**Kick-off: small six-axis industrial arm**

Our customer builds loading and inspection cells and sells them to machine-tool makers. Their cells keep shrinking, and they need a small six-axis arm that stands inside the machine's splash zone. We expect 600 arms a year.

**Work**
- Payload 4 kg, with its centre up to 50 mm ahead of the tool face. Reach 475 mm from the shoulder axis to the wrist centre.
- Base axis at least 150° each way.
- Top speed at least 400°/s at the base and the three wrist axes, and 250°/s at shoulder and elbow.
- Repeatability ±0.03 mm, over two shifts a day.
- If power fails, the arm holds its payload in any position.

**Fit**
- Nothing reaches more than 110 mm to either side of the arm's middle plane when it points ahead. Arms stand side by side.
- Mass below 25 kg, so that one fitter can place it.
- The cell's table has four M8 threads on a 136 mm square. Two 6 mm dowels stand 140 mm apart, 47 mm ahead of the centre.
- Tool face to ISO 9409-1-31.5-4-M5.
- Drive amplifiers (200 V) and safety circuits stay in the customer's cabinet. Swapping an arm may involve one electrical plug, two air hoses and the foot bolts.
- Near the wrist, tools need 24 V at 0.5 A, six signals and two air lines at 6 bar.
- Cell builders hang their own valves and hose clips on the arm, and want threads for them.

**Surroundings**
- Coolant, fine chips and washing down: IP67 with plug and hoses connected. No loose cable may catch on a workpiece.

**Our side**
We are a light-alloy foundry and machine shop. This volume doesn't carry hardened dies or moulds. Fitters assemble each arm at a bench with ordinary keys and presses, and the customer's fitters must be able to service it the same way.

**Design reasoning**

**What the joints must hold**

1. **Load cases.** I allow 70 mm from wrist centre to tool face. Stretched level, the payload hangs 475 + 70 + 50 = 595 mm from the shoulder axis: 4 × 9.81 × 0.595 = 23 N m. The links add an estimated 26 N m, so J2 holds about 50 N m. The same sum gives about 23 N m at J3. At J4 and J5 the payload alone gives 4 × 9.81 × 0.12 = 4.7 N m, and the wrist brings it to about 5.

**Keeping 110 mm to each side**

2. **Forks, with belts on one side and cables on the other.** A motor in line with J2 loses. The cheek's outer face is 53 mm from the middle, and a 108 mm motor would end at 161. So the motors of J2, J3 and J5 lie crosswise inside the links and drive by toothed belt. The covers over the belts reach 94 mm at most, and their bosses 96. An arm hung on one cheek would need belt, reducer and harness on the same side. A fork leaves the idle side free for a hollow pin, the trunnion, which carries a bearing and passes the harness.

3. **Link lengths.** The lower arm is 225 mm. The wrist centre lies 250 mm ahead of J3 and 14 mm above it, so the reach is 225 + √(250² + 14²) = 475 mm.

**Six drives**

4. **Strain wave reducers on crossed rollers.** Planetary gears have backlash, which at 595 mm would use up the ±0.03 mm. J1 and J4 get hollow units for the harness. J2, J3, J5 and J6 get short hat units; the J2 unit is 27 mm long and fits in the hub.

| Axis | Holds, N m | Reducer rated / peak, N m | Total ratio | Top speed | Motor | Motor rpm |
|---|---|---|---|---|---|---|
| J1 | 0 | 34 / 74 | 80 | 450°/s | 400 W | 6,000 |
| J2 | 50 | 52 / 107 | 100 | 318°/s | 400 W | 5,300 |
| J3 | 23 | 31 / 70 | 117 | 288°/s | 150 W | 5,600 |
| J4 | 5 | 7 / 23 | 62.5 | 550°/s | 100 W | 5,730 |
| J5 | 5 | 5.4 / 16 | 80 | 450°/s | 50 W | 6,000 |
| J6 | – | 3.7 / 12 | 51 | 612°/s | 50 W | 5,200 |

 The motors run to 6,000 rpm, which J1 and J5 use in full. Their torque isn't the limit: at J2, 1.27 N m × 100 = 127 N m before losses. The size 17 unit of J3, at 31 N m, would run above its rated torque at J2 just by holding.

5. **Brakes in the motors.** J2's brake holds 1.3 × 100 = 130 N m against 50, J3's 0.48 × 117 = 56 against 23, J4's 0.32 × 62.5 = 20 against 5, and J5's 0.32 × 80 = 26 against 5. Those of J1 to J5 act through the belts, so a torn belt releases its joint. J2 to J5 carry weight, so the arm must be propped before anyone loosens a belt or reaches under it; a label on the shoulder's belt cover says so, and the manual must too.

6. **Belts.** J2's peak puts 107 / 100 = 1.07 N m on a 19.1 mm pitch radius, a pull of 56 N. J1 and J2 use 5M belts, the others 3M. Motors slide on slotted plates for tension. J6 needs no belt: its motor lies in the wrist, across the J5 axis.

**Castings that hold the drives**

7. **A356 sand castings, T6.** Die casting needs the dies we can't have, and milling from solid can't reach the closed rooms. Sand cores make those rooms. Most walls of the links are 4 mm, and 5 in the base, with 1.1° draft and 2 mm stock on machined faces. Both bores of each fork are finished from one side in one set-up, because reducer and trunnion share an axis.

8. **Input cartridges.** At J2 and J3 a turned 6061 housing carries the reducer's spline, two ball bearings and the shaft seal. Its seats come from one chucking, so the fast shaft runs true to the gear.

**Keeping coolant out and grease in**

9. **Seals for the room there is.** Round J2's 90 mm reducer the 105 mm hub leaves a 7.5 mm wall. A sprung PTFE face seal in a 2.4 mm groove fits there and runs on a hard steel washer. The idle sides, J1 and J4 have room for lip seals. The idle trunnions and the J1 sleeve are hardened, ground 420 stainless, because chips and coolant reach the seals' tracks.

10. **Covers.** Foam gaskets 1.5 mm thick are squeezed to 1 mm. A steel ring at each screw sets that gap, so a fitter can't crush the foam.

**One harness path from plug to tool**

11. **Inside all the way.** The harness rises through J1, passes the idle cheeks, runs through J4's bore and ends in the wrist. Tubes that turn only with the slow outputs keep it off the fast hollow shafts. It is held on both sides of each joint that it passes. Eight plug pairs and two hose unions under the lower arm's cover part it, so the upper half can be replaced alone. The cost is that the J1 and J4 belts encircle it: changing one means unplugging the harness and drawing it back.

12. **Stops protect the harness.** Coated buffers catch J1 to J3 just past their ranges, a steel dog catches J4 at ±171.5° and a pin catches J5 at ±121°. J6 has controller limits only.

**Bought parts:** motors, reducers, belts, eight small pulleys, bearings, seals, buffers, connector, tool socket, fittings, clips, screws and the warning label.

**Making, at 600 a year**
- Links and covers: sand cast, milled, powder coated. Every cover draws straight off its joint face.
- Housings, shafts, trunnions, hollow-reducer pulleys and tool flange: turned, then drilled or milled. Fits that belong together share a chucking.
- Motor plates, stop parts and washers: laser-cut sheet; only the J4 bracket is bent.
- Gaskets: cut from self-adhesive foam.

**Assembly**
1. Fit J1's reducer, seal, motor and belt to the base.
2. Bolt on the shoulder. A driver reaches its screws through a hole in the fork's roof, which a cap then closes.
3. Fill the lower arm's hub with reducer, bearing and seals, lower it into the fork, and close the joint with trunnion and cartridge. Then add its motor and belt.
4. Build the J4 drive into the elbow, then fit the elbow in the same way.
5. Bolt on the forearm through its fork. Fit the wrist with J6 already inside, then the J5 motor and belt.
6. Tension the belts, lay the harnesses, fit the rear plate with its connector, close the covers, stick on the warning label, run in and calibrate.

For service, the covers come off with one key size and expose the J2, J3 and J5 belts.

**Check against the brief**
- Payload and reach: reach met, 475 mm. Holding 4 kg there isn't shown, since it rests on the links' estimated weight, and J2 has only 2 N m and J5 0.4 N m left below rated torque. The links must be weighed before release, and a joint that comes out above its rating needs a larger reducer. The controller must lengthen its ramps at long reach.
- Base range: met, ±170° against ±150°.
- Speeds: met, lowest 450°/s against 400 at base and wrist, 288°/s against 250 at shoulder and elbow.
- Repeatability and two-shift life, the harness included: to be tested.
- Holding without power: met while the belts are whole. A torn belt can still drop the arm: the belts' load in an emergency stop and their change interval must be worked out before release.
- Width: met, 96 mm of 110 to each side.
- Mass: met by estimate, 21 kg against 25; to be weighed.
- Table and tool face: tool face met, with four M5 on 31.5 mm and a 40 h8 spigot. Four 9 mm holes lie on the table's 136 mm square, with two reamed 6 mm holes 140 mm apart. These may miss the dowels, as only the general ±0.5 mm governs their spacing; the base needs a closer tolerance there.
- Swap: met, with one connector and two push-in air inlets on the rear plate; amplifiers and safety circuits stay in the cabinet.
- Tool services: met, with an M12 eight-pin socket (30 V, 2 A) and two 3 mm air outlets (10 bar) on the forearm.
- Accessory threads: met, two M4 in each side cover and M3 on elbow and forearm.
- IP67: to be tested.
- No loose cable: met for the arm's own harness, which stays inside. The tool's cable and hoses run outside from the forearm to the tool, and the cell builder has to tie them down.
- No hard tooling, bench assembly: met, though the forearm's screws need a driver 250 mm long. Service by the customer's fitters: to be tried, the J1 and J4 belts first.
- J1 stop at full speed: missed. The stop catches a jogged axis, but a stretched, loaded arm at 450°/s carries about 70 J, which would damage it. Before release, buffer, lug and their seats must be resized to stop that arm without breaking, and proved by a crash test; a longer braking path may cost some of the 20° that J1 has beyond the brief. All 20° are 21 mm at the buffer, over which 70 J still mean 3.3 kN on average. The model doesn't have this stronger stop. The stops of J2 to J5 have yet to be worked out at full speed, also before release.

design.py (build123d, millimetres) builds the pieces and their assembly, and ends with product, the parts list, where each made piece names the folder of its shop programs. Its other words: bodies: what moves as one, the first standing still; joins: how the copies of a body hold; joints: a tree, each at 0 in the pose drawn; couples: gears, screws, belts and cables; order: each copy with the way it comes from, and how far; show: about six seconds of the product at work; stands: false if it is held, hung or bolted down; mounted: what a wall, door or bench holds; yearly: how many are made in a year; spec: the ratings, loads, sizes and flows of such a product; drives: what moves each axis; tools: tool points with their payload; harnesses: wires and cables with their ends, holds and runs, cut to length; tolerances: datums, sizes and fits that matter, by piece. Part 1 of 4:

FILE: design.py
"""Six-axis industrial arm, 4 kg at 475 mm: cast links, belt-driven strain wave joints, harness inside."""
import math
from collections import namedtuple
from contextlib import contextmanager
from functools import cache

from build123d import *


# A view is an outline, anticlockwise, of corners (x, y, fillet radius) and of circles; a negative circle is a hollow.
Round = namedtuple("Round", "x y r")
# Machined features. way: the side that the tool comes from; top, level: along that axis; spots, view: on the other two.
Cut = namedtuple("Cut", "name how way top depth d spots")
Flat = namedtuple("Flat", "name way level high view")
Groove = namedtuple("Groove", "name way top depth d width sweep")  # round the y axis; d: its middle line
Slot = namedtuple("Slot", "name way top depth width ends")


def circle_of(pcd, angles, centre=(0, 0)):
    """Spots on a bolt circle: so many at even steps, or at the angles listed."""
    angles = [360 * k / angles for k in range(angles)] if isinstance(angles, int) else angles
    return [(centre[0] + pcd / 2 * math.cos(math.radians(a)), centre[1] + pcd / 2 * math.sin(math.radians(a))) for a in angles]


def oblong(x0, x1, y0, y1, r):
    return [(x0, y0, r), (x1, y0, r), (x1, y1, r), (x0, y1, r)]


def symmetric(lower):
    """A view from its lower half."""
    return lower + [(x, -y, r) for x, y, r in lower[::-1]]


# ---- Axes. Belts lie on the +y side of each fork, the harness on the -y side.
J2_HEIGHT = 335
ARM_LENGTH = 225  # J2 to J3
ROLL_OFFSET = 14  # J3 to the J4 axis
FOREARM_LENGTH = 250  # J3 to the wrist centre
FLANGE_REACH = 70  # wrist centre to the tool face
J2_POSE, J5_POSE = 15, -25
CENTRE, ON_J2, ON_J3, ON_J4 = (0, 0), (0, J2_HEIGHT), (0, ARM_LENGTH), (0, ROLL_OFFSET)

# ---- Castings and fastenings
DRAFT = math.tan(math.radians(1.1))  # the walls lean so that the patterns draw
WALL, BASE_WALL, WEB, COVER_WALL = 4, 5, 5, 3.3
STOCK = 2  # left on faces that are machined
GASKET, GASKET_GAP = 1.5, 1  # self-adhesive closed-cell NBR foam, free and squeezed down to its spacer rings
SPACERS, SPACER_GRIP = {3: (3.2, 5), 4: (4.2, 6)}, 0.4  # a ring is pushed into the gasket round each screw
COVER_SEAT, FOREARM_COVER_SEAT = 4.2, 4.7  # under the heads of the cover screws; those at the wrist must end within its thin cheeks
RUN_GAP = 0.6  # between a hub and its cheeks
CHEEK = 9.4  # through a cheek's boss at J2 and J3
LEAD_IN = 0.5
EDGE_BREAK = 0.3  # milled along the cut edges that a hand meets, which are drawn square
SLIP, PRESS = 0.03, 0.04  # off a pilot's diameter; on the radius under the seal sleeve
BEARING_PRESS = 0.01  # off the seat of an outer ring: the middle of M7
MARK_D, MARK_DEPTH = 3, 3  # a notch on each side of a joint's seam; they line up at the axis's zero
BOSS_D, SPOT_FACE = 9, 6.4
PITCH = {3: 0.5, 4: 0.7, 5: 0.8, 6: 1, 8: 1.25, 10: 1, 12: 1}
CLEAR = {3: 3.4, 4: 4.5, 5: 5.5, 8: 9}
SINK_D = 6.8  # ISO 10642 M3
PLATE, SHEET, THIN_SHEET = 4.76, 3.04, 1.52

# ---- Servo motors with brake and absolute encoder. socket: from the flange, on the side; None: on the end
Motor = namedtuple("Motor", "frame corner length flange pilot pcd screw angles shaft reach socket")
MOTOR_400 = Motor(60, 80, 108, 7, 50, 70, 5, (45, 135, 225, 315), 14, 25, 96)
MOTOR_150 = Motor(40, 54, 100, 5, 30, 46, 3, (45, 135, 225, 315), 8, 25, None)
MOTOR_100 = MOTOR_150._replace(length=88, reach=11, socket=74)  # the two small sizes are ordered with a short shaft
MOTOR_50 = MOTOR_100._replace(frame=38, corner=52, pcd=45, length=76, socket=62)
MOTOR_SHOULDER, SOCKET_HIGH, SOCKET_APART, FLAT = 3, 3, 10, 0.5
GROMMET_BORE, GROMMET_D, GROMMET_HIGH = 4, 8, 4  # the J6 motor has flying leads, gripped where they leave it
LEAD_OUTLET, LEAD_SINK, LEAD_DEPTH = 42, 2, 4.5  # from its flange, so on the J5 axis; the grommet lies sunk in a bell mouth

# ---- Strain wave reducers. Hollow units pass the harness at J1 and J4; hat units sit in the hubs.
# Hollow units: sizes of the SHF/SHG-2UH series. Hat units: its diameters and bolt circles, and an outer race to order
Hollow = namedtuple("Hollow", "od flange pcd screws body depth out length bore shaft out_d out_pcd out_screw in_d in_pcd")
HOLLOW_20 = Hollow(95, 8, 84, 12, 74, 25.5, 19, 51.5, 21, 26, 62, 46, 4, 34, 27.5)
HOLLOW_14 = Hollow(74, 7, 64, 8, 54, 26, 19, 52.5, 14, 18, 45, 34, 3, 27, 20.5)
Hat = namedtuple("Hat", "od ring nose pcd angles screw spline_d spline_pcd spline_screws pilot wave shaft o_ring")
HAT_20 = Hat(90, 22, 5, 84, 12, 3, 70, 62, 12, 53, (-14, -5), 10, 70)
HAT_17 = Hat(80, 19, 4, 74, 12, 3, 60, 54, 12, 44, (-14, -5), 10, 62)
LONG_ANGLES, SHORT_ANGLES = tuple(q + a for q in range(0, 360, 90) for a in (30, 45, 60)), (0, 90, 180, 270)
HAT_14 = Hat(70, 12, 3.5, 64, LONG_ANGLES + SHORT_ANGLES, 3, 53, 47, 8, 38, (-11.5, -5.7), 8, None)
J5_ANGLES = (60, 90, 120, 240, 270, 300)  # these screws go into the wrist, the others into the sealing plate
J5_PLATE_ANGLES = [a for a in HAT_14.angles if a not in J5_ANGLES]
SEALING_PLATES = {"J3": 0.61, "J5": 1.9}  # close the grease rooms from behind
HAT_RECESS, O_CORD, O_GROOVE, O_WIDTH, SPLINE_THREAD = 56, 1.5, 1.2, 2, 9
THIN_CORD, THIN_GROOVE, THIN_WIDTH, CRUSH, RECESS_CORD = 1, 0.8, 1.25, 1.4, 2  # O-rings on pilots, in a chamfer, and in the hat's recess

# ---- Belt stages: pitch, width, teeth of the belt, of the motor's pulley and of the reducer's
Belt = namedtuple("Belt", "pitch width teeth driver driven")
J1_BELT, J2_BELT, J3_BELT = Belt(5, 9, 49, 28, 28), Belt(5, 9, 72, 24, 24), Belt(3, 9, 103, 24, 28)
J4_BELT, J5_BELT = Belt(3, 6, 49, 24, 30), Belt(3, 6, 80, 24, 24)
Tooth = namedtuple("Tooth", "under back depth width tip")  # HTD 3M and 5M, from the pitch line; tip: radius on a pulley's teeth
TOOTH = {3: Tooth(0.38, 0.8, 1.28, 1.9, 0.3), 5: Tooth(0.57, 1.1, 2.2, 3.2, 0.5)}
PULLEY_LENGTH, PULLEY_RIM = {9: 12.5, 6: 8}, {9: 1.2, 6: 0.6}


def pitch_r(belt, teeth):
    return teeth * belt.pitch / (2 * math.pi)


def centres(belt):
    """The distance between the shafts at which a belt is taut."""
    r1, r2 = pitch_r(belt, belt.driver), pitch_r(belt, belt.driven)
    half = (belt.teeth * belt.pitch - math.pi * (r1 + r2)) / 4
    return half + math.sqrt(half**2 - (r2 - r1) ** 2 / 2)


# ---- Bearings and seals (bore, outside, width)
BEARING_6000, BEARING_688, BEARING_6808, BEARING_6806 = (10, 26, 8), (8, 16, 5), (40, 52, 7), (30, 42, 7)
J1_SEAL, HUB_SEAL, J4_SEAL, WRIST_SEAL = (105, 113, 4), (40, 52, 5), (54, 65, 5), (30, 42, 4)
INPUT_SEAL, WRIST_INPUT_SEAL = (12, 28, 5), (10, 17, 3)
# On the belt side of each hub a sprung PTFE seal lies in a groove, and runs on a hard washer that is clamped with the spline
FACE_SEALS, FACE_GLAND, FACE_GROOVE, FACE_FREE, WEAR = {"J2": 95, "J3": 85, "J5": 72.5}, 1.45, 2.4, 1.8, 0.3
ROOF_CAP, FORK_CAP = (55, 6), (42, 4)

# ---- Stop buffers
Buffer = namedtuple("Buffer", "d high stud length")
BUFFER, J1_BUFFER = Buffer(13, 8, 8, 10), Buffer(10, 10, 6, 11)
STUD_FOOT, STUD_FLARE = 2, 18  # the cast foot under a buffer

# ---- Base, in the product's frame
BASE_TOP, BARREL_R, BOX_HALF, BOX_BACK = 169, 65, 52, 118
BOX_STEP_X, BOX_STEP_Z = 115, 13
FOOT_TOP, FOOT_HALF, FOOT_PITCH, FOOT_BORE_D = 24.5, 80, 136, 20
FOOT_BLOCK_X, FOOT_BLOCK_W, FOOT_BLOCK_TOP = 33, 16, 31
ROOT_R, LOCATING_HOLES = 3.5, [(-47, -70), (-47, 70)]
LUG_HALF, LUG_TOP = 4.5, 177
MARK_X = (70.5, 79.5)  # zero marks of J1
BASE_PLAN = [Round(0, 0, BARREL_R), *symmetric([(51, -BARREL_R, 9), (62, -BOX_HALF, 14), (150, -BOX_HALF, 8)])]
FOOT_RECESS = symmetric([(-104, -68, 4), (-81, -68, 4), (-80, -52, 10), (-69, -36, 12)])
BOTTOM_VIEW = [Round(0, 0, 66.5), *symmetric([(52, -66.5, 12), (64, -50, 10), (112, -50, 12)])]
BOTTOM_DEPTH, LEDGE_TOP = 4.6, 14.5
BOTTOM_SCREWS = [(-62, 0), (107.5, 0), *((x, s * y) for x, y in [(-31, 53.5), (36, 62), (84, 45.5)] for s in (1, -1))]
REAR_VIEW, REAR_OPENING = oblong(-BOX_HALF, BOX_HALF, BOX_STEP_Z, BASE_TOP, 2), oblong(-42, 42, 23, 159, 6)
REAR_SCREWS = [(y, z) for y in (-47, 47) for z in (23, 93, 163)]
REAR_FACE = BOX_BACK + GASKET_GAP + PLATE
SIDE_PLUG, EARTH_PAD = (62, 158), (0, 39.5)
CONNECTOR_Z, AIR_INLETS, EARTH_SPOT = 57, [(-32, 91), (-16, 91)], (-28, 31)
EARTH_BOSS, EARTH_SEAT = (35, 31), 103  # inside the box
CONNECTOR_SCREWS = [(y, CONNECTOR_Z + z) for y in (-41.5, 41.5) for z in (-16, 16)]  # size 10 B housing, 83 x 32
BOARD_W, BOARD_H, BOARD_T, BOARD_Z, BOARD_LIFT = 78, 54, 1.6, 128, 12
CLINCH_D, CLINCH_THREAD = 4.2, 5  # the board's standoffs are closed to the outside
BOARD_HOLES, CELL_Y = [(x, y) for x in (-34.5, 34.5) for y in (-22.5, 22.5)], 16.7
J1_SEAT, J1_MOTOR_Z = 160, 114
J1_OUT = J1_SEAT + HOLLOW_20.out

# ---- Shoulder, in the product's frame
HUB_R, HUB_HALF = 52.5, 43
SHOULDER_GAP = HUB_HALF + RUN_GAP
SHOULDER_FACE, SHOULDER_CROWN, SKIRT_BOTTOM = 66, 94, 180.5
SKIRT_FRONT, SKIRT_BACK, SKIRT_CORNER_X, SKIRT_CORNER_Y = -85, 103, (-64, 89), 72
SHOULDER_SIDE = [(-130, SKIRT_BOTTOM, 8), (135, SKIRT_BOTTOM, 8), (135, 229, 8), (69.5, 266, 8), Round(*ON_J2, HUB_R), (-47, 251, 16), (-130, 203, 8)]
SKIRT_CHAMFER = [(-103, 223.5, 2), (-130, 150, 2), (-40, 150, 2)]  # under the front
SHOULDER_ROOF = [(-112, 246, 6), (-60.5, 246, 5), Round(0, 190, -82), (72, 258.8, 20), (128, 238, 6), (128, 420, 6), (-112, 420, 6)]
SHOULDER_SCREWS = [(0, 382), (-46.5, 335), (-41.5, 259), (-55, 204), (14, 186.5), (81, 204), (65, 262), (46.5, 337)]
SHOULDER_TIES = [(-60.5, 204), (85.5, 204)]  # join the skirt's screw bosses to the wall
SHOULDER_BOSSES = [(-12.5, 284), (12.5, 284)]
REAR_LANDING = 279.4  # the rear buffer of J2 lands on this floor 1 degree past the range
STUD_NOTCHES = [[(-66, 281, 3), (-38.5, 281, 7), (-43, 309, 7), (-66, 309, 3)], [(43, REAR_LANDING, 7), (80, REAR_LANDING, 3), (80, 326, 3), (54, 326, 7)]]
NECK_BOTTOM, FLOOR_TOP, ROOF_TOP, CAP_TOP = 163, 186, 272, 267
NECK_D, SPIGOT_END, SLEEVE_TOP = 99, 172, 179
FLOOR_BOSS_D, FLOOR_BOSS_FOOT = 104, 164  # the floor is thick over the whole spigot, and tapers out toward the walls
J1_STOP, J1_STOP_Z = (60.5, 0), 180
J2_MOTOR_X = 44
J2_MOTOR = (J2_MOTOR_X, J2_HEIGHT - math.sqrt(centres(J2_BELT) ** 2 - J2_MOTOR_X**2))
SKIRT_POST, SKIRT_POST_Y, CHEEK_POST, CHEEK_EARTH = (-13.5, 222), 36, (13, 284), (-21, 292)

# ---- Lower arm: origin on J2, z toward J3
NECK_HALF, ARM_GAP, ARM_FACE, ARM_CROWN = 40, 53, 76, 94
SWELL_X, SWELL_Z, SWELL_R = 18, 113.5, 41.5
ARM_CHEEK = [Round(SWELL_X, SWELL_Z, SWELL_R), (58, 172, 300), Round(*ON_J3, 50), (-31, 177, 70)]
ARM_NECK = [(-48, 0, 6), (51, 0, 6), (58.5, 32, 60), (59.5, 140, 6), (-23.5, 140, 6), (-23, 50, 25), (-48, 21, 6)]
ARM_FORK = [(-72, 88, 6), (-26, 88, 6), Round(12, 106, -35), (61, 138, 20), (66, 100, 6), (90, 100, 6), (90, 306, 6), (-72, 306, 6)]
ARM_SCREWS = [(-7.5, 269), (-44.5, 230), (-27, 170), (-17.5, 107), (24, 78), (53.5, 118), (50.5, 181), (40.5, 243)]
ARM_BOSSES = [(3.5, 174.5), (28.5, 174.5)]
ARM_STUDS = [(-7, 64.5), (38, 62)]
J3_LUG = [(5, 155, 2), (13, 155, 3), Round(25, 169.5, 4), (5, 168, 2)]  # upper stop of J3; its twin on the cable cheek is the lower one, under whose nose the forearm rolls
J3_SCOOPS = (-57.5, 198.5)  # the swelling is hollowed so that the forearm rolls freely between these angles
ARM_POST, ARM_EARTHS = (24, 158), [(40, 164), (-8, 164)]
NECK_POST, NECK_POST_Y, UNION_POST, UNION_POST_Y = (6, 84), -38, (-13, 121), -62
J3_MOTOR = (SWELL_X, ARM_LENGTH - math.sqrt(centres(J3_BELT) ** 2 - SWELL_X**2))

# ---- Elbow housing: origin on J3, the forearm toward -x
DRUM_R, DRUM_HALF = 51, ARM_GAP - RUN_GAP
BEAM_HALF, BEAM_HIGH, BEAM_ROUND = 41.5, 41, 12
ROLL_SEAM, ELBOW_BACK, LID_BACK = -66, 53, 73
ELBOW_SIDE = [(-100, ROLL_OFFSET - BEAM_HIGH, 14), (-30, ROLL_OFFSET - BEAM_HIGH, 14), (-10, -47.5, 14), (LID_BACK, -45.5, 14), (LID_BACK, 1, 40),
              (38, ROLL_OFFSET + BEAM_HIGH, 16), (-100, ROLL_OFFSET + BEAM_HIGH, 14)]
ELBOW_PLAN = [(-120, -30, 8), (100, -30, 8), (100, 39, 8), (40, BEAM_HALF, 200), (-120, BEAM_HALF, 8)]
ELBOW_STUDS, ELBOW_STUD_Y = dict(zip(("-Y", "+Y"), circle_of(117, (180, 140)))), 42
ELBOW_PLUG = (-14, 0)
TOP_SCREWS = [(x, y) for x in (-41, -30) for y in (-15, 15)]  # these and the two below blank threads for accessories
CORNER_SCREWS, CORNER_SEAT = [(-34, 46), (34, 46)], 38
LID_SCREWS = [(s * y, z) for y, z in [(35, -30), (33.5, 15)] for s in (-1, 1)]
J3_WEB, CUP_BACK, BRACKET_SCREWS = 21.5, 24, [(-9, 7), (9, 7)]  # a key reaches these screws through the trunnion's bore
GUIDE_PIN, GUIDE_PINS = (4, 10), [(0, 15), (0, -17)]  # the bracket slides on these, which keep the motor's shaft parallel to J4
ELBOW_TIE, ELBOW_EARTH, ELBOW_EARTH_X = (14, 42), (-32.3, -16), 48
J4_OUT = ROLL_SEAM - HOLLOW_14.out
J4_MOTOR_X, J4_MOTOR_Y = -22, -4.5
J4_MOTOR = (J4_MOTOR_Y, ROLL_OFFSET - math.sqrt(centres(J4_BELT) ** 2 - J4_MOTOR_Y**2))

# ---- Forearm: origin on the wrist centre, the elbow toward +x
FOREARM_FACE, FOREARM_CROWN, WRIST_HALF = 42, 58, 36.5
WRIST_GAP = WRIST_HALF + RUN_GAP
WRIST_CHEEK = FOREARM_FACE - WRIST_GAP
FOREARM_END, COVER_END = FOREARM_LENGTH + ROLL_SEAM - RUN_GAP, 170
FOREARM_TAPER = [(177, BEAM_HALF, 12), (146, FOREARM_CROWN, 20)]
FOREARM_PLAN = [(-70, -30, 8), (230, -30, 8), (230, BEAM_HALF, 8), *FOREARM_TAPER, (-70, FOREARM_CROWN, 8)]
FORK_ROOT = 57
FOREARM_FORK = symmetric([(-76, -72, 6), (89, -72, 6), (FORK_ROOT, -24, 8)])
FOREARM_SCREWS = [(-36.5, 0), *((x, s * z) for x, z in [(12.5, 35.5), (88, 35.5), (158, 28.5)] for s in (1, -1))]
FOREARM_BOSSES = [(39.5, -25), (39.5, 25)]
PORT_FACE, TOOL_SOCKET, AIR_OUTLETS, VENT = 40.5, (127, 0), [(115, -12), (115, 12)], (136, -13)
PORT_SCREWS = [(x, s * y) for x, y in [(123, 19.5), (144, 12)] for s in (1, -1)]
PIN_BOSS_X, PIN_BOSS_Z = 67, -43  # takes the pin that zeroes J5
FOREARM_WEB, SIDE_CLIP, FOREARM_EARTH = 159, (92, 8), (84, -20)
FOREARM_POSTS, FOREARM_POST_Y = [(142, -21), (136, 13.5)], 36  # of the tie and of the guide ring
J4_STOP, J4_RECESS = 171.5, 77.5  # a dog in a corner of the roll face meets the tooth of the stop plate, flat on flat
DOG_ANGLE, DOG_NOSE, DOG_R, DOG_DEPTH, DOG_GAP = 45, 35.25, (37.5, 47), 18, 0.5  # radii of its nose and of its body, its slot, and its running gap
J5_PIN, J5_PIN_R, J5_STOP = (6, 10), 30.5, 120  # runs in a groove of the wrist, whose ends it meets 1 degree later
J5_MOTOR = (centres(J5_BELT), 0)

# ---- Wrist: origin on the wrist centre, the tool toward -x
WRIST_R, WRIST_NECK, WRIST_FRONT, ADAPTER_T = 40.5, 71, -42, 4
SPLINE_FACE = WRIST_FRONT - ADAPTER_T - HAT_14.ring - HAT_14.nose
FLANGE_T, DISC_D, DISC_T = FLANGE_REACH + SPLINE_FACE, 57.5, 3.5
SPIGOT_D, RECESS_D, RECESS_DEPTH, TOOL_PCD = 40, 20, 6, 31.5  # ISO 9409-1-31.5-4-M5
ZERO_HOLE = (-37, -21.5)
NECK_RIB, NECK_RIB_HALF = [(-50, 32, 1), (-20, 32, 1), (-31, 37, 3), (-50, 37, 1)], 3  # on top of the neck
REGISTER_D, REGISTER_DEPTH = 58, 2  # centres the J6 drive in the wrist
FEED_RIB = 14  # above and below the motor; each feeds a ledge under the reducer while the casting freezes
LEAD_WAY, LEAD_WAY_Y = 11, -23.3  # the J6 motor's leads are drawn ahead along this groove as the motor slides in

# ---- Motor plates, about the motor's shaft, with x toward the joint; the slots take up the belt
Plate = namedtuple("Plate", "motor thickness screw slots view")
J1_PLATE = Plate(MOTOR_400, PLATE, 4, [(x, y) for x in (15, 35) for y in (-38, 38)], symmetric([(-31, -31, 6), (4, -31, 4), (8, -44, 4), (42.5, -44, 4), (42.5, -14, 4), (39, -7, 4)]))
J1_POST = (38, 22)
J2_PLATE = Plate(MOTOR_400, PLATE, 4, [(-18, -40), (18, -40), (42, -20), (42, 1)], [(-30, -46, 6), (24, -46, 4), (50, -26, 4), (50, 8, 4), (31, 9, 3), (30, 30, 8), (-30, 30, 8)])
J3_PLATE = Plate(MOTOR_150, SHEET, 3, [(-14, -26.5), (-14, 26.5), (29, -18), (29, 18)], symmetric([(-22, -20, 4), (-18.5, -30.5, 4), (-10.5, -30.5, 3), (-5, -25, 3), (36, -22.5, 4)]))
J5_PLATE = Plate(MOTOR_50, SHEET, 3, [(14, -28), (14, 28), (-30, 0)], symmetric([(-37, -7, 4), (-21, -22, 4), (3, -22, 3), (7, -33, 3), (22, -33, 3)]))
SLOT_TRAVEL = 3

# ---- Input cartridges and trunnions: z = 0 on the cheek's inner face, +z outward
# With a body, the housing passes through the cheek and carries the spline on its own turned face
Cartridge = namedtuple("Cartridge", "hat cheek body flange bearing first clip groove seal nose pulley")
PILOT_LENGTH = 4.4
J2_CARTRIDGE = Cartridge(HAT_20, CHEEK, 70, 4, BEARING_6000, 3, 1.2, 27.2, INPUT_SEAL, -PILOT_LENGTH, 21)
J3_CARTRIDGE = J2_CARTRIDGE._replace(hat=HAT_17, body=62)
J5_CARTRIDGE = Cartridge(HAT_14, WRIST_CHEEK, None, 2.6, BEARING_688, -3.7, 1, 16.6, WRIST_INPUT_SEAL, -8.6, WRIST_CHEEK + MOTOR_SHOULDER)
Trunnion = namedtuple("Trunnion", "cheek flange flange_d pilot pcd screws bore bearing seal")
HUB_TRUNNION = Trunnion(CHEEK, 3, 60, 42, 52, 6, 33, BEARING_6808, HUB_SEAL)
WRIST_TRUNNION = Trunnion(WRIST_CHEEK, 3.6, 52, 33, 43, (45, 135, 225, 315), 25, BEARING_6806, WRIST_SEAL)  # its screws end 0.5 inside the cheek

# ---- Cable tubes in the hollow reducers: z = 0 under the flange
Tube = namedtuple("Tube", "bore d seat grip length flange_d pcd")
J1_TUBE, J4_TUBE, TUBE_FLANGE = Tube(17, 19.5, 22, 5.4, 100, 37, 30), Tube(12.4, 13.4, 15, 4.4, 75, 28, 22), 2
MOUTH_D, MOUTH_SKIRT, MOUTH_GRIP, MOUTH_FLARE = 22, 15.8, 4, 2.5
BEAD_D, BEAD_WIDTH, BEAD_PLAY = 13.1, 2, 0.2  # a bead in the mouth's skirt springs into a groove of the tube

# ---- Where the motors' flanges lie in their links: z along the shaft
J1_MOUNT = Plane((centres(J1_BELT), 0, J1_MOTOR_Z), (-1, 0, 0), (0, 0, 1))
J2_MOUNT = Plane((J2_MOTOR[0], SHOULDER_GAP + CHEEK, J2_MOTOR[1]), (0, 0, 1), (0, 1, 0))
J3_MOUNT = Plane((J3_MOTOR[0], ARM_GAP + CHEEK, J3_MOTOR[1]), (0, 0, 1), (0, 1, 0))
J4_MOUNT = Plane((J4_MOTOR_X, *J4_MOTOR), (0, 0, 1), (-1, 0, 0))
J5_MOUNT = Plane((J5_MOTOR[0], FOREARM_FACE, 0), (-1, 0, 0), (0, 1, 0))
J6_MOUNT = Plane((WRIST_FRONT, 0, 0), (0, -1, 0), (-1, 0, 0))
SOCKET_TURN = {"J2": -90, "J5": 180}  # these motors are turned so that their sockets face the harness


def side(y):
    """The plane at y in which side views are drawn: its x and y are the link's x and z."""
    return Plane.XZ.offset(-y)


def tangents(rings):
    """The straight runs, as pairs of points, from each (centre, radius) to the next."""
    runs = []
    for (a, ra), (b, rb) in zip(rings, rings[1:] + rings[:1]):
        turn = math.atan2((b - a).Y, (b - a).X) - math.acos((ra - rb) / (b - a).length)
        out = Vector(math.cos(turn), math.sin(turn))
        runs.append((a + out * ra, b + out * rb))
    return runs


def outline(view, inset=0.0):
    """The closed wire of a view, inset from it."""
    runs, rings = tangents([(Vector(c[:2]), c.r if isinstance(c, Round) else 0) for c in view]), []
    for c, before, after in zip(view, runs[-1:] + runs, runs):
        centre, r = Vector(c[:2]), c[2]
        if not isinstance(c, Round):
            u, v = ((b - a).normalized() for a, b in (before, after))
            centre, r = centre + (v - u) * r / abs(u.cross(v).Z), math.copysign(r, u.cross(v).Z)
        rings.append((centre, r - inset))
    runs, edges = tangents(rings), []
    for (a, b), (c, _) in zip(runs, runs[1:] + runs[:1]):
        edges += [Edge.make_line(a, b), Edge.make_tangent_arc(b, b - a, c)]
    return Wire(edges)


def slab(view, y0, y1, inset=0.0, true_at=None):
    """A side view drawn out from y0 to y1; with true_at it has draft, and its own size at that y."""
    lean = lambda y: 0 if true_at is None else (abs(y) - true_at) * DRAFT
    return Solid.make_loft([side(y) * outline(view, inset + lean(y)) for y in (y0, y1)], ruled=True)


def post(view, z0, z1, inset=0.0):
    """A plan view drawn up from z0 to z1."""
    return Solid.extrude(Face(Plane.XY.offset(z0) * outline(view, inset)), (0, 0, z1 - z0))


def block(x0, x1, y0, y1, z0, z1):
    return Solid.make_box(abs(x1 - x0), abs(y1 - y0), abs(z1 - z0), Plane((min(x0, x1), min(y0, y1), min(z0, z1))))


def rod(d, start, end, d_end=None):
    """A cylinder or cone between two points."""
    way = Vector(end) - Vector(start)
    plane = Plane(start, z_dir=way)
    return Solid.make_cone(d / 2, d_end / 2, way.length, plane) if d_end else Solid.make_cylinder(d / 2, way.length, plane)


def creases(shape):
    """The edges at which two faces of a shape meet at an angle."""
    faces = {}
    for face in shape.faces():
        for edge in face.edges():
            faces.setdefault(edge, []).append(face)
    return ShapeList(e for e, f in faces.items() if len(f) == 2 and f[0].normal_at(e @ 0.5).get_angle(f[1].normal_at(e @ 0.5)) > 5)


def off_parting(edges):
    return [e for e in edges if (e @ 0.5).Y > 0.01]


def both(half):
    """A body from its +y half."""
    return half.fuse(half.mirror(Plane.XZ))


def drafted(view, half, inset=0.0):
    """A side view drawn out to both sides of the parting, with draft."""
    return both(slab(view, 0, half, inset, half))


def pad(d, spot, y0, y1):
    """A round boss or core print along y, d across at y1 and wider toward y0."""
    return rod(d + 4 * DRAFT * abs(y1 - y0), (spot[0], y0, spot[1]), (spot[0], y1, spot[1]), d)


def stud_foot(spot, y):
    """The flared foot of a buffer on a wall at y, with its stock."""
    s = math.copysign(1, y)
    section = [(0, -3), (STUD_FLARE + 0.4, -3), (STUD_FLARE, -0.3), (BUFFER.d + 1.6, 0.9), (BUFFER.d + 0.4, STUD_FOOT), (BUFFER.d, STUD_FOOT + STOCK), (0, STUD_FOOT + STOCK)]
    return Plane((spot[0], y, spot[1]), z_dir=(0, s, 0)) * turned(section)


def buffer_cuts(b, way, level, spots):
    out = sum(direction(way))
    return [Cut("buffer seat", "counterbore", way, level + out * STOCK, STOCK, b.d + 1, spots), Cut("buffer stud", "tap flat", way, level, b.length + 1.5 * PITCH[b.stud], b.stud, spots)]


def zero_mark(axis, way, level, spot, depth=MARK_DEPTH):
    return Cut(f"zero mark of {axis}", "counterbore", way, level, depth, MARK_D, [spot])


def flange_screws(c, centre=CENTRE):
    return circle_of(c.body + 6, range(15, 360, 30), centre)


def cartridge_cuts(c, face, gap, spot):
    """Seat, bore and threads of an input housing and the trunnion's bore, all from one side."""
    seat = gap + c.cheek
    return [Cut("cartridge seat", "spot", "+Y", face, face - seat, c.body + 12.6, [spot]),
            Cut("cartridge bore", "bore", "+Y", seat, c.cheek + 2.5, c.body, [spot]),
            Cut("trunnion bore, in line", "line bore", "+Y", STOCK - gap, c.cheek + 4.5, HUB_TRUNNION.pilot, [spot]),
            Cut("cartridge screws", "tap flat", "+Y", seat, 6.8, 3, flange_screws(c, spot))]


def placed(mount, spots, axes="XZ"):
    """Spots or corners of a motor plate, in two axes of its link."""
    return [(*(getattr(mount.from_local_coords(s[:2]), a) for a in axes), *s[2:]) for s in spots]


def window(mount, motor, y0, y1, more=(0, 0)):
    """The opening in a wall that a motor slides in; more lets its sockets pass."""
    half = motor.frame / 2 + 2
    return slab(placed(mount, oblong(-half - 1 - more[0], half + 1, -half - more[1], half, 5))[::-1], y0, y1, 0, y1)


def direction(way):
    return Vector(*((way[1] == a) * (1 if way[0] == "+" else -1) for a in "XYZ"))


def point(way, level, spot):
    values = list(spot[:2])
    values.insert("XYZ".index(way[1]), level)
    return Vector(*values)


def tap_drill(cut):
    """Diameter and depth of the hole that a thread is tapped in."""
    return cut.d - PITCH[cut.d], cut.depth + {"tap": 2.5, "tap flat": 1.7, "tap through": 0}[cut.how] * PITCH[cut.d]


def groove_plan(cut):
    with BuildSketch() as plan:
        if isinstance(cut, Slot):
            SlotCenterPoint((Vector(cut.ends[0]) + Vector(cut.ends[1])) / 2, cut.ends[1], cut.width)
        elif cut.sweep == 360:
            Circle((cut.d + cut.width) / 2)
            Circle((cut.d - cut.width) / 2, mode=Mode.SUBTRACT)
        else:
            SlotArc(Edge.make_three_point_arc(*circle_of(cut.d, (-cut.sweep / 2, 0, cut.sweep / 2))), cut.width)
    return plan.face()


def level_plane(way, level):
    """The plane at a level of an axis, in which spots and views are drawn."""
    return {"X": Plane.YZ.offset(level), "Y": side(level), "Z": Plane.XY.offset(level)}[way[1]]


def cutters(cut):
    """What a machined feature takes away."""
    out = direction(cut.way)
    if isinstance(cut, Flat):
        return [Solid.extrude(Face(level_plane(cut.way, cut.level) * outline(cut.view)), out * cut.high)]
    if isinstance(cut, (Groove, Slot)):
        return [Solid.extrude(level_plane(cut.way, cut.top) * groove_plan(cut), out * -cut.depth)]
    if cut.how == "spigot":
        return [Plane(point(cut.way, cut.top, s), z_dir=out) * ring(cut.d, cut.d + 8, -cut.depth, 0.1) for s in cut.spots]
    r = cut.d / 2
    if cut.how == "bore":
        section = [(r + LEAD_IN + 0.1, 0.1), (r, -LEAD_IN), (r, -cut.depth)]
    elif cut.how == "sink":
        section = [(r + 0.1, 0.1), (r - cut.depth, -cut.depth)]
    else:
        section = [(r, 0.1), (r, -cut.depth)]
    tip = -cut.depth
    if cut.how in ("tap", "tap flat"):
        d, depth = tap_drill(cut)
        section, tip = section + [(d / 2, -cut.depth), (d / 2, -depth)], -depth - 0.3 * d * (cut.how == "tap")
    elif cut.how == "ream":
        section, tip = section + [(r - 0.1, -cut.depth), (r - 0.1, -cut.depth - 0.6)], -cut.depth - 0.6 - 0.6 * (r - 0.1)
    tool = Solid.revolve(Face(Wire.make_polygon([(x, 0, z) for x, z in [(0, 0.1), *section, (0, tip)]])), 360, Axis.Z)
    return [Plane(point(cut.way, cut.top, s), z_dir=out) * tool for s in cut.spots]


def face_seal_groove(axis, level):
    return Groove("groove of the face seal", "+Y", level, FACE_GLAND + WEAR - RUN_GAP, FACE_SEALS[axis] + FACE_GROOVE, FACE_GROOVE, 360)


def o_ring_seat(way, level, bore, spot):
    """A step in the mouth of a bore, which the flange of what goes into it closes."""
    return Cut("seat of the O-ring", "spot", way, level, O_GROOVE, bore + 2 * O_WIDTH, [spot])


def machine(cuts):
    """Takes machined features off the part being built, one after the other."""
    for cut in cuts:
        add(cutters(cut), mode=Mode.SUBTRACT)


def turned(section):
    """A body of revolution about z from its half section of (diameter, z)."""
    with BuildPart() as body:
        with BuildSketch(Plane.XZ):
            Polygon(*[(d / 2, z) for d, z in section], align=None)
        revolve(axis=Axis.Z)
    return body.part


def ring(bore, outside, z0, z1):
    return turned([(bore, z0), (outside, z0), (outside, z1), (bore, z1)])


SIDES = ((1, "+Y"), (-1, "-Y"))


# ======== Outer bodies. Each is the +y half; with a wall it is the room inside.
@cache
def shoulder_skin(wall=0.0):
    (front, back), y = SKIRT_CORNER_X, SKIRT_CORNER_Y
    with BuildPart() as skin:
        with BuildSketch(Plane.XY.offset(BASE_TOP)) as plan:
            with BuildLine():
                ThreePointArc((front, y), (SKIRT_FRONT, 0), (front, -y))
                ThreePointArc((back, y), (SKIRT_BACK, 0), (back, -y))
                for s in (1, -1):
                    ThreePointArc((front, s * y), ((front + back) / 2, s * SHOULDER_CROWN), (back, s * y))
            make_face()
            fillet(plan.vertices(), 28)
            if wall:
                offset(amount=-wall)
        extrude(amount=230, dir=(0, 0, 1))
        add(slab(SHOULDER_SIDE, 0, 100, wall, SHOULDER_FACE), mode=Mode.INTERSECT)
        fillet([e for e in off_parting(creases(skin.part)) if (e @ 0.5).Z < 190], 19 - wall)
        fillet(off_parting(creases(skin.part)), 10 - wall)
        add(Solid.make_loft([side(out) * outline(SKIRT_CHAMFER, -wall - out * DRAFT) for out in (0, 100)], ruled=True), mode=Mode.SUBTRACT)
        fillet(off_parting(creases(skin.part)), 8 - wall)
    return skin.part


@cache
def arm_cover_skin(wall=0.0):
    crown_r = 130
    along = Vector(-SWELL_X, 0, ARM_LENGTH - SWELL_Z)
    middle = Vector(SWELL_X + 3, ARM_CROWN - crown_r, SWELL_Z)
    with BuildPart() as skin:
        add(slab(ARM_CHEEK, ARM_FACE - 10, 100, wall, ARM_FACE))
        with BuildSketch(Plane(middle - along, x_dir=(0, -1, 0), z_dir=along)):
            Circle(crown_r - wall)
        extrude(amount=3 * along.length, mode=Mode.INTERSECT)
        fillet([e for e in creases(skin.part) if (e @ 0.5).Y > ARM_FACE], 7 - wall)
    return skin.part


@cache
def arm_skin():
    x, z, flare = SWELL_X - 5, SWELL_Z + 5, 16
    with BuildPart() as skin:
        with BuildSketch(Plane((x, 0, z), (0, 0, 1), (-1, 0, 0))) as flank:  # the neck's side sweeps out into the swelling
            Polygon((0, 0), (200, 0), (200, NECK_HALF), (SWELL_R - 1, NECK_HALF), (SWELL_R - 4, 62), (0, 62), align=None)
            fillet(flank.vertices().sort_by_distance((SWELL_R, NECK_HALF, 0))[0], flare)
        revolve(axis=Axis((x, 0, z), (0, 1, 0)))
        add(slab(ARM_NECK, 0, 70, 0, NECK_HALF), mode=Mode.INTERSECT)
        add(block(-80, 80, 0, 80, -80, SWELL_Z - 1), mode=Mode.INTERSECT)
        fillet([e for e in off_parting(creases(skin.part)) if (e @ 0.5).Y < 60 and (e @ 0.5).Z < SWELL_Z - 1.1], 4)
        add(slab(ARM_CHEEK, 0, ARM_FACE + STOCK, 0, ARM_FACE))
        add(rod(2 * (HUB_R + HUB_HALF * DRAFT), (0, 0, 0), (0, HUB_HALF + STOCK, 0), 2 * (HUB_R - STOCK * DRAFT)))
    return skin.part


def beam(view, plan, x0, x1, wall):
    with BuildPart() as skin:
        add(slab(view, 0, 70, wall, FOREARM_FACE))
        add(post(plan, -70, 70, wall), mode=Mode.INTERSECT)
        add(block(x0, x1, 0, 70, -70, 70), mode=Mode.INTERSECT)
        fillet([e for e in off_parting(creases(skin.part)) if x0 + 0.1 < (e @ 0.5).X < x1 - 0.1], BEAM_ROUND - wall)
    return skin.part


@cache
def elbow_skin(wall=0.0):
    return beam(ELBOW_SIDE, ELBOW_PLAN, -80, 90, wall)


@cache
def forearm_skin(wall=0.0):
    return beam([Round(0, 0, BEAM_HIGH), Round(260, 0, BEAM_HIGH)], FOREARM_PLAN, -60, 200, wall)


# ======== Link castings, parted at y = 0: the outside with its stock, the cored room, and what is machined.
# ---- Base
@cache
def base_outside():
    with BuildPart() as half:
        add(post(BASE_PLAN, -10, 200))
        add(slab(oblong(-90, BOX_BACK + STOCK, -STOCK, BASE_TOP + STOCK, 2), 0, FOOT_HALF, 0, BARREL_R), mode=Mode.INTERSECT)
        foot = slab(oblong(0.7 - FOOT_HALF, FOOT_HALF - 0.7, -STOCK + (FOOT_HALF - BARREL_R) * DRAFT, FOOT_TOP, 0.8), 0, 90, 0, FOOT_HALF)
        add(foot & post([(-82, -20, 9), (82, -20, 5), (79, FOOT_HALF, 5), (-79, FOOT_HALF, 9)], -10, 40))
        levels = [(20, ROOT_R), (FOOT_TOP, ROOT_R), (FOOT_TOP + 1, 1), (FOOT_TOP + ROOT_R, -0.3)]  # blend between the wall and the foot
        root = Solid.make_loft([Plane.XY.offset(z) * outline(BASE_PLAN, -out) for z, out in levels], ruled=True)
        add(root & slab(oblong(-90, FOOT_HALF - 1, 10, 40, 1), 0, FOOT_HALF, 0, FOOT_HALF))
        for x in (-FOOT_BLOCK_X, FOOT_BLOCK_X):
            add(slab(oblong(x - FOOT_BLOCK_W / 2, x + FOOT_BLOCK_W / 2, 15, FOOT_BLOCK_TOP, 1), 30, FOOT_HALF, 0, FOOT_HALF))
        add(slab(oblong(-68, -58, 20, 48, 1.5), 0, 8, 0, 8))  # pad of the earth screw
        add(slab(oblong(0.5 - BARREL_R, -53, 160, LUG_TOP, 1), 0, LUG_HALF + STOCK, 0, LUG_HALF))  # stop of J1
    with BuildPart() as outside:
        add(both(half.part))
        add(slab(oblong(*MARK_X, 160, BASE_TOP + 1, 1), -BOX_HALF - 1.5, -BOX_HALF + 2, 0, BOX_HALF))
    return outside.part


@cache
def base_room():
    shelf = J1_MOTOR_Z + PLATE - STOCK
    with BuildPart() as room:
        add(post(BASE_PLAN, LEDGE_TOP, BASE_TOP - BASE_WALL, BASE_WALL))
        add(block(BOX_BACK - 10, 200, -70, 70, 0, 200), mode=Mode.SUBTRACT)
        fillet(creases(room.part), 3)
        add(rod(100, (0, 0, J1_SEAT - 10), (0, 0, BASE_TOP - 4), 126), mode=Mode.SUBTRACT)  # deck of the reducer
        for s, _ in SIDES:
            add(block(10, 45, s * 30, s * 70, shelf, shelf + 11), mode=Mode.SUBTRACT)  # shelves of the motor plate
            add(pad(15, SIDE_PLUG, s * 70, s * 39), mode=Mode.SUBTRACT)
        add(rod(16, (-BARREL_R, *EARTH_PAD), (-56.5, *EARTH_PAD), 11), mode=Mode.SUBTRACT)
        add(cutters(Flat("earth boss", "+X", EARTH_SEAT - 13, 13 + STOCK, [Round(*EARTH_BOSS, 5), Round(BOX_HALF, EARTH_BOSS[1], 5.5)])), mode=Mode.SUBTRACT)
        add(post(BOTTOM_VIEW, -10, LEDGE_TOP + 1, 9.5))
        add(cutters(Flat("rear opening", "+X", BOX_BACK - 12, 22, REAR_OPENING)))
        add(rod(HOLLOW_20.body - 2 * STOCK, (0, 0, 140), (0, 0, 180)))
        add(rod(J1_SEAL[0] - 2 * STOCK, (0, 0, J1_SEAT + STOCK), (0, 0, 180)))
    return room.part


FOOT_HOLES = [(x * FOOT_PITCH / 2, y * FOOT_PITCH / 2) for x, y in [(-1, -1), (1, -1), (1, 1), (-1, 1)]]
BASE_CUTS = [
    Flat("mounting face", "-Z", 0, 5, oblong(-90, 130, -90, 90, 1)),
    Flat("front recess", "-Z", FOOT_TOP + 2, FOOT_TOP + 2, FOOT_RECESS),
    Flat("seat of the bottom plate", "-Z", BOTTOM_DEPTH, BOTTOM_DEPTH, BOTTOM_VIEW),
    *(Flat("shelf of the motor plate", "-Z", J1_MOTOR_Z + PLATE, 3, oblong(-6, 56, y, y + 26, 10)) for y in (-46, 20)),
    Cut("foot bolts", "drill", "-Z", 0, FOOT_TOP + 1, CLEAR[8], FOOT_HOLES),
    Cut("locating holes", "ream", "-Z", 0, FOOT_TOP + 1, 6, LOCATING_HOLES),
    Cut("bottom plate screws", "tap", "-Z", BOTTOM_DEPTH, 6.3, 3, BOTTOM_SCREWS),
    Cut("motor plate screws", "tap through", "-Z", J1_MOTOR_Z + PLATE, 9.1, 4, placed(J1_MOUNT, J1_PLATE.slots, "XY")),
    Flat("top", "+Z", BASE_TOP, 9, symmetric([(-50, -LUG_HALF, 1), (-90, -LUG_HALF, 1), (-90, -90, 1), (130, -90, 1)])),
    Cut("reducer seat", "spot", "+Z", LUG_TOP + 1, LUG_TOP + 1 - J1_SEAT, J1_SEAL[0] + 2, [CENTRE]),
    Cut("inside of the stop", "spot", "+Z", LUG_TOP + 1, LUG_TOP + 1 - BASE_TOP, J1_SEAL[1] + 1.4, [CENTRE]),
    Cut("seal seat", "bore", "+Z", BASE_TOP, J1_SEAL[2], J1_SEAL[1], [CENTRE]),
    Cut("reducer bore", "bore", "+Z", J1_SEAT, 10.5, HOLLOW_20.body, [CENTRE]),
    Cut("reducer screws", "tap through", "+Z", J1_SEAT, 10.1, 3, circle_of(HOLLOW_20.pcd, HOLLOW_20.screws)),
    Cut("heads of the foot bolts", "counterbore", "+Z", FOOT_TOP + 1, 9.5, FOOT_BORE_D, FOOT_HOLES),
    zero_mark("J1", "+Z", BASE_TOP, (sum(MARK_X) / 2, BOX_HALF - 0.7)),
    Cut("flute in the stop", "counterbore", "+Z", LUG_TOP + 0.5, 17.5, MARK_D, [(-BARREL_R - 0.5, 0)]),
    Flat("rear face", "+X", BOX_BACK, 5, oblong(-60, 60, -10, 180, 1)),
    Flat("rear step", "+X", BOX_STEP_X, BOX_BACK - BOX_STEP_X, oblong(-70, 70, -20, BOX_STEP_Z, 1)),
    Cut("rear plate screws", "tap flat", "+X", BOX_BACK, 7.9, 4, REAR_SCREWS),
    Cut("seat of the earth lead", "counterbore", "+X", EARTH_SEAT + STOCK, STOCK, 13, [EARTH_BOSS]),
    Cut("screw of the earth lead", "tap", "+X", EARTH_SEAT, 8.3, 4, [EARTH_BOSS]),
    *(c for s, way in SIDES for c in (
        Cut("transport threads", "tap", way, s * FOOT_HALF, 10, 6, [(-FOOT_BLOCK_X, FOOT_TOP), (FOOT_BLOCK_X, FOOT_TOP)]),
        Cut("seat of the side plug", "spot", way, s * 62, 62 - BOX_HALF + 0.5, 12, [SIDE_PLUG]),
        Cut("side plug", "tap flat", way, s * (BOX_HALF - 0.5), 9.5, 6, [SIDE_PLUG]))),
    Cut("earth thread", "tap flat", "-X", -68.2, 8, 5, [EARTH_PAD]),
    Cut("gauge seat", "spot", "-X", -BARREL_R, 1.7, 10, [(0, 156)]),
]


def make_base():
    with BuildPart() as base:
        add(base_outside())
        add(base_room(), mode=Mode.SUBTRACT)
        machine(BASE_CUTS)
    return base.part


# ---- Shoulder
@cache
def shoulder_outside():
    with BuildPart() as half:
        add(shoulder_skin())
        add(rod(J1_SEAL[0] - 1, (0, 0, 150), (0, 0, 184)) & slab(oblong(-70, 70, SPIGOT_END - STOCK, 200, 2), 0, 70, 0, 55))
        add(slab(oblong(*MARK_X, 176.5, 190, 1), 0, BOX_HALF, 0, BOX_HALF))
        add(block(-150, 150, SHOULDER_FACE + STOCK, 120, 100, 420), mode=Mode.SUBTRACT)
    return both(half.part)


def fork(view, gap, stock_on):
    """The room between two cheeks, with rounded roots, less the stock on their running faces."""
    with BuildPart() as room:
        add(slab(view, -gap, gap))
        fillet(creases(room.part), 4)
        for s, _ in SIDES:
            add(slab(stock_on, s * (gap - STOCK), s * (gap + 1)), mode=Mode.SUBTRACT)
    return room.part


@cache
def shoulder_fork():
    with BuildPart() as room:
        add(fork(SHOULDER_ROOF, SHOULDER_GAP, oblong(-70, 80, J2_HEIGHT - HUB_R - 1, 400, 1)))
        for notch in STUD_NOTCHES:
            add(slab(notch, -NECK_HALF - STUD_FOOT - BUFFER.high - 1, -30))
    return room.part

@cache
def shoulder_room():
    web, seat = SHOULDER_GAP + WEB, SHOULDER_GAP + CHEEK + STOCK
    with BuildPart() as room:
        add(both(shoulder_skin(WALL)))
        add(slab(SHOULDER_ROOF, -web, web, -WALL), mode=Mode.SUBTRACT)
        # The web under the driven cheek spans the skirt from wall to wall
        wall = block(SKIRT_FRONT, SKIRT_BACK, SHOULDER_GAP, web, 170, 275) - window(J2_MOUNT, MOTOR_400, 30, 60, (0, SOCKET_HIGH))
        add(wall, mode=Mode.SUBTRACT)
        for s, _ in SIDES:
            add(pad(J2_CARTRIDGE.body + 19 if s > 0 else 65, ON_J2, s * SHOULDER_GAP, s * seat), mode=Mode.SUBTRACT)
            add([pad(BOSS_D, p, s * (SHOULDER_GAP if p[1] > 275 else 55), s * (SHOULDER_FACE + STOCK)) for p in SHOULDER_SCREWS + SHOULDER_TIES], mode=Mode.SUBTRACT)
        for notch in STUD_NOTCHES:
            add(slab(notch, -seat, -SHOULDER_GAP, -WALL), mode=Mode.SUBTRACT)
        add([pad(12, p, SHOULDER_GAP + 1, seat) for p in placed(J2_MOUNT, J2_PLATE.slots)], mode=Mode.SUBTRACT)
        add(pad(11, SKIRT_POST, web - 1, SKIRT_POST_Y - STOCK), mode=Mode.SUBTRACT)
        add([pad(11, p, -SHOULDER_GAP, -seat - 5) for p in (CHEEK_POST, CHEEK_EARTH)], mode=Mode.SUBTRACT)
        add(rod(FLOOR_BOSS_FOOT, (0, 0, 180), (0, 0, FLOOR_TOP + STOCK), FLOOR_BOSS_D), mode=Mode.SUBTRACT)
        add(rod(16, (*J1_STOP, J1_STOP_Z), (*J1_STOP, J1_STOP_Z + 11.5)), mode=Mode.SUBTRACT)
        add(rod(ROOF_CAP[0] + 9, (0, 0, CAP_TOP - 8), (0, 0, ROOF_TOP)), mode=Mode.SUBTRACT)
        add(rod(ROOF_CAP[0] - 3 * STOCK, (0, 0, 250), (0, 0, 280)))  # a driver reaches the J1 screws through the roof
    return room.part


SHOULDER_CUTS = [
    *(c for s, way in SIDES for c in (
        Flat("joint face", way, s * SHOULDER_FACE, 3, oblong(-100, 120, 160, 400, 1)),
        Cut("cover screws", "tap", way, s * SHOULDER_FACE, 6, 3, SHOULDER_SCREWS))),
    *cartridge_cuts(J2_CARTRIDGE, SHOULDER_FACE, SHOULDER_GAP, ON_J2),
    Cut("motor pads", "spot", "+Y", SHOULDER_GAP + CHEEK + STOCK, STOCK, 14, placed(J2_MOUNT, J2_PLATE.slots)),
    Cut("motor plate screws", "tap flat", "+Y", SHOULDER_GAP + CHEEK, 7.35, 4, placed(J2_MOUNT, J2_PLATE.slots)),
    Cut("trunnion seat", "spot", "-Y", -SHOULDER_GAP - CHEEK - STOCK, STOCK, 67, [ON_J2]),
    o_ring_seat("-Y", -SHOULDER_GAP - CHEEK, HUB_TRUNNION.pilot, ON_J2),
    Cut("trunnion screws", "tap flat", "-Y", -SHOULDER_GAP - CHEEK, 6, 3, circle_of(HUB_TRUNNION.pcd, HUB_TRUNNION.screws, ON_J2)),
    Cut("seats of outer post and earth lead", "spot", "-Y", -SHOULDER_GAP - CHEEK - 5 - STOCK, STOCK, 14, [CHEEK_POST, CHEEK_EARTH]),
    Cut("outer post and earth screw", "tap", "-Y", -SHOULDER_GAP - CHEEK - 5, 9, 4, [CHEEK_POST, CHEEK_EARTH]),
    Cut("inner post seat", "counterbore", "-Y", SKIRT_POST_Y - STOCK, STOCK, 14, [SKIRT_POST]),
    Cut("inner post", "tap through", "+Y", SHOULDER_GAP + WEB, SHOULDER_GAP + WEB - SKIRT_POST_Y + 2.1, 4, [SKIRT_POST]),
    Flat("end of the spigot", "-Z", SPIGOT_END, 5, oblong(-60, 60, -60, 60, 1)),
    Cut("spigot of the seal sleeve", "spigot", "-Z", SPIGOT_END, SLEEVE_TOP - SPIGOT_END, NECK_D + 2 * PRESS, [CENTRE]),
    Cut("room for the reducer's body", "spot", "-Z", SPIGOT_END, J1_OUT - 2.4 - SPIGOT_END, HOLLOW_20.body + 2, [CENTRE]),
    Cut("register of the J1 output", "bore", "-Z", J1_OUT - 2.4, 2.4, HOLLOW_20.out_d, [CENTRE]),
    Cut("room for the input shaft", "spot", "-Z", J1_OUT, 1.6, J1_TUBE.pcd + 6, [CENTRE]),
    Cut("seat of the cable tube", "bore", "-Z", J1_OUT + 1.6, 8, J1_TUBE.seat, [CENTRE]),
    Cut("cable tube screws", "tap through", "-Z", J1_OUT + 1.6, 7.5, 3, circle_of(J1_TUBE.pcd, 3)),
    Cut("J1 output screws", "drill", "-Z", J1_OUT, 9.1, CLEAR[4], circle_of(HOLLOW_20.out_pcd, 8)),
    Cut("seat of the J1 buffer", "counterbore", "-Z", J1_STOP_Z - 1, 1, J1_BUFFER.d + 1, [J1_STOP]),
    Cut("J1 buffer", "tap through", "-Z", J1_STOP_Z, 11.6, J1_BUFFER.stud, [J1_STOP]),
    zero_mark("J1", "-Z", 176.4, (sum(MARK_X) / 2, BOX_HALF - 0.7)),
    Flat("running faces of the fork", "+Z", J2_HEIGHT - HUB_R - 2, 110, oblong(-90, 100, -SHOULDER_GAP, SHOULDER_GAP, 1)),
    Cut("mouth of the access hole", "spot", "+Z", ROOF_TOP, ROOF_TOP - CAP_TOP, ROOF_CAP[0] + 2, [CENTRE]),
    Cut("access hole", "spot", "+Z", CAP_TOP, 8.5, ROOF_CAP[0] - 1.5, [CENTRE]),
    Cut("seat of the roof cap", "bore", "+Z", CAP_TOP, ROOF_CAP[1], ROOF_CAP[0], [CENTRE]),
    Cut("seat of the J1 output screws", "spot", "+Z", FLOOR_TOP + STOCK, STOCK, ROOF_CAP[0] - 1.6, [CENTRE]),
    zero_mark("J2", "-X", -HUB_R - 1, (-SHOULDER_GAP - 0.7, J2_HEIGHT), 2),
]


def make_shoulder():
    with BuildPart() as shoulder:
        add(shoulder_outside())
        add(shoulder_fork(), mode=Mode.SUBTRACT)
        add(shoulder_room(), mode=Mode.SUBTRACT)
        machine(SHOULDER_CUTS)
    return shoulder.part


# ---- Lower arm
J2_FLOOR = SHOULDER_GAP - WEAR - HAT_20.nose - HAT_20.ring
IDLE_DEPTH = HUB_SEAL[2] + BEARING_6808[2]


@cache
def arm_outside():
    with BuildPart() as outside:
        add(both(arm_skin()))
        add([stud_foot(p, -NECK_HALF) for p in ARM_STUDS])
    return outside.part


def forearm_sweeps(more=0.0):
    """What the forearm takes up as it rolls, at both ends of J3."""
    steps = [(2 * (math.hypot(half - BEAM_ROUND, BEAM_HIGH - BEAM_ROUND) + BEAM_ROUND + more), FOREARM_LENGTH - x) for x, half, _ in FOREARM_TAPER]
    body = turned([(0, -ROLL_SEAM), (steps[0][0], -ROLL_SEAM), *steps, (steps[1][0], 150), (0, 150)])
    axis = Plane((0, 0, ROLL_OFFSET), (0, 1, 0), (-1, 0, 0)).location
    return [Pos(0, 0, ARM_LENGTH) * Rot(0, angle, 0) * axis * body for angle in J3_SCOOPS]


@cache
def arm_fork():
    with BuildPart() as room:
        add(fork(ARM_FORK, ARM_GAP, oblong(-62, 70, ARM_LENGTH - DRUM_R - 1, 290, 1)))
        add(forearm_sweeps())
        lug = slab(J3_LUG, ARM_GAP - BUFFER.high, ARM_GAP + 1)
        add([lug, lug.rotate(Axis.Z, 180)], mode=Mode.SUBTRACT)
    return room.part


@cache
def arm_room():
    web, seat, inside = ARM_GAP + WEB, ARM_GAP + CHEEK + STOCK, NECK_HALF - WALL
    with BuildPart() as room:
        add(drafted(ARM_CHEEK, ARM_FACE + 20, WALL + 20 * DRAFT))
        add(slab(ARM_NECK, -inside, inside, WALL) & block(-80, 80, -80, 80, 10, SWELL_Z))
        add(rod(2 * (HUB_R - WALL), (0, -inside, 0), (0, inside, 0)))
        add(slab(ARM_FORK, -web, web, -WALL), mode=Mode.SUBTRACT)
        add(forearm_sweeps(WALL), mode=Mode.SUBTRACT)
        add(block(-40, 70, ARM_GAP, web, 60, 150) - window(J3_MOUNT, MOTOR_150, 40, 70), mode=Mode.SUBTRACT)
        add(rod(2 * HUB_R - 4, (0, J2_FLOOR - 9, 0), (0, HUB_HALF, 0)) - rod(72, (0, 0, 0), (0, J2_FLOOR - WALL, 0), 66), mode=Mode.SUBTRACT)
        add(pad(HUB_SEAL[1] + 10, CENTRE, -HUB_HALF, IDLE_DEPTH + 2 - HUB_HALF), mode=Mode.SUBTRACT)
        for s, _ in SIDES:
            add(pad(J3_CARTRIDGE.body + 12 if s > 0 else 65, ON_J3, s * ARM_GAP, s * seat), mode=Mode.SUBTRACT)
            add([pad(BOSS_D, p, s * (ARM_GAP + 1), s * (ARM_FACE + STOCK)) for p in ARM_SCREWS], mode=Mode.SUBTRACT)
        add([pad(9, p, ARM_GAP + 1, seat) for p in placed(J3_MOUNT, J3_PLATE.slots)], mode=Mode.SUBTRACT)
        add([pad(11, p, -ARM_GAP, -seat - 5) for p in (ARM_POST, *ARM_EARTHS)], mode=Mode.SUBTRACT)
        for (x, z), y, (dx, dz) in [(NECK_POST, NECK_POST_Y, (-3, -7)), (UNION_POST, UNION_POST_Y, (-9, 0))]:  # lugs on the wall
            add(slab([Round(x, z, BOSS_D / 2), Round(x + dx, z + dz, BOSS_D / 2 + 0.5)], y - STOCK, y + 8.5, 0, -y), mode=Mode.SUBTRACT)
        add([pad(2 * BUFFER.stud, p, -NECK_HALF, 15 - NECK_HALF) for p in ARM_STUDS], mode=Mode.SUBTRACT)
        add(pad(HAT_20.od - 3 * STOCK - 2, CENTRE, J2_FLOOR + STOCK, 65))
        add(pad(HUB_SEAL[1] - 12, CENTRE, -25, -65))
    return room.part


ARM_CUTS = [
    *(c for s, way in SIDES for c in (
        Flat("joint face", way, s * ARM_FACE, 3, oblong(-70, 80, 60, 290, 1)),
        Cut("end of the hub", "spot", way, s * (HUB_HALF + STOCK), STOCK, 2 * HUB_R + 2, [CENTRE]),
        Cut("cover screws", "tap", way, s * ARM_FACE, 6, 3, ARM_SCREWS))),
    face_seal_groove("J2", HUB_HALF),
    Cut("J2 reducer bore", "bore", "+Y", HUB_HALF, HUB_HALF - J2_FLOOR, HAT_20.od, [CENTRE]),
    Cut("J2 reducer screws", "tap through", "+Y", J2_FLOOR, 9.1, HAT_20.screw, circle_of(HAT_20.pcd, HAT_20.angles)),
    *cartridge_cuts(J3_CARTRIDGE, ARM_FACE, ARM_GAP, ON_J3),
    Cut("motor pads", "spot", "+Y", ARM_GAP + CHEEK + STOCK, STOCK, 11, placed(J3_MOUNT, J3_PLATE.slots)),
    Cut("motor plate screws", "tap", "+Y", ARM_GAP + CHEEK, 6, 3, placed(J3_MOUNT, J3_PLATE.slots)),
    Cut("shoulder of the idle bearing", "spot", "-Y", -HUB_HALF, IDLE_DEPTH + 2.5, HUB_SEAL[1] - 3, [CENTRE]),
    Cut("idle bearing and seal", "bore", "-Y", -HUB_HALF, IDLE_DEPTH, HUB_SEAL[1] - BEARING_PRESS, [CENTRE]),
    zero_mark("J2", "-Y", -HUB_HALF, (0.7 - HUB_R, 0)),
    Cut("trunnion seat", "spot", "-Y", -ARM_GAP - CHEEK - STOCK, STOCK, 67, [ON_J3]),
    o_ring_seat("-Y", -ARM_GAP - CHEEK, HUB_TRUNNION.pilot, ON_J3),
    Cut("trunnion screws", "tap flat", "-Y", -ARM_GAP - CHEEK, 6, 3, circle_of(HUB_TRUNNION.pcd, HUB_TRUNNION.screws, ON_J3)),
    Cut("seats of post and earth leads", "spot", "-Y", -ARM_GAP - CHEEK - 5 - STOCK, STOCK, 14, [ARM_POST, *ARM_EARTHS]),
    Cut("post and earth screws", "tap", "-Y", -ARM_GAP - CHEEK - 5, 9, 4, [ARM_POST, *ARM_EARTHS]),
    *(c for spot, y, d in [(NECK_POST, NECK_POST_Y, 10), (UNION_POST, UNION_POST_Y, 15)] for c in (
        Cut("seat on a lug", "counterbore", "-Y", y - STOCK, STOCK, d, [spot]),
        Cut("post on a lug", "tap through", "-Y", y, 8.6, 4, [spot]))),
    *buffer_cuts(BUFFER, "-Y", -NECK_HALF - STUD_FOOT, ARM_STUDS),
    Flat("stub of the gate", "+Y", -8, 55, oblong(-25, 25, -HUB_R - 26, -HUB_R - 0.3, 10)),
    Flat("running faces of the fork", "+Z", ARM_LENGTH - DRUM_R - 2, 108, oblong(-80, 90, -ARM_GAP, ARM_GAP, 1)),
    zero_mark("J3", "+Z", ARM_LENGTH + DRUM_R, (0, ARM_GAP + 0.7), 2),
]


def make_lower_arm():
    with BuildPart() as arm:
        add(arm_outside())
        add(arm_fork(), mode=Mode.SUBTRACT)
        add(arm_room(), mode=Mode.SUBTRACT)
        machine(ARM_CUTS)
    return arm.part


# ---- Elbow housing
J3_FLOOR = ARM_GAP - WEAR - HAT_17.nose - HAT_17.ring - SEALING_PLATES["J3"]
ELBOW_TOP = ROLL_OFFSET + BEAM_HIGH
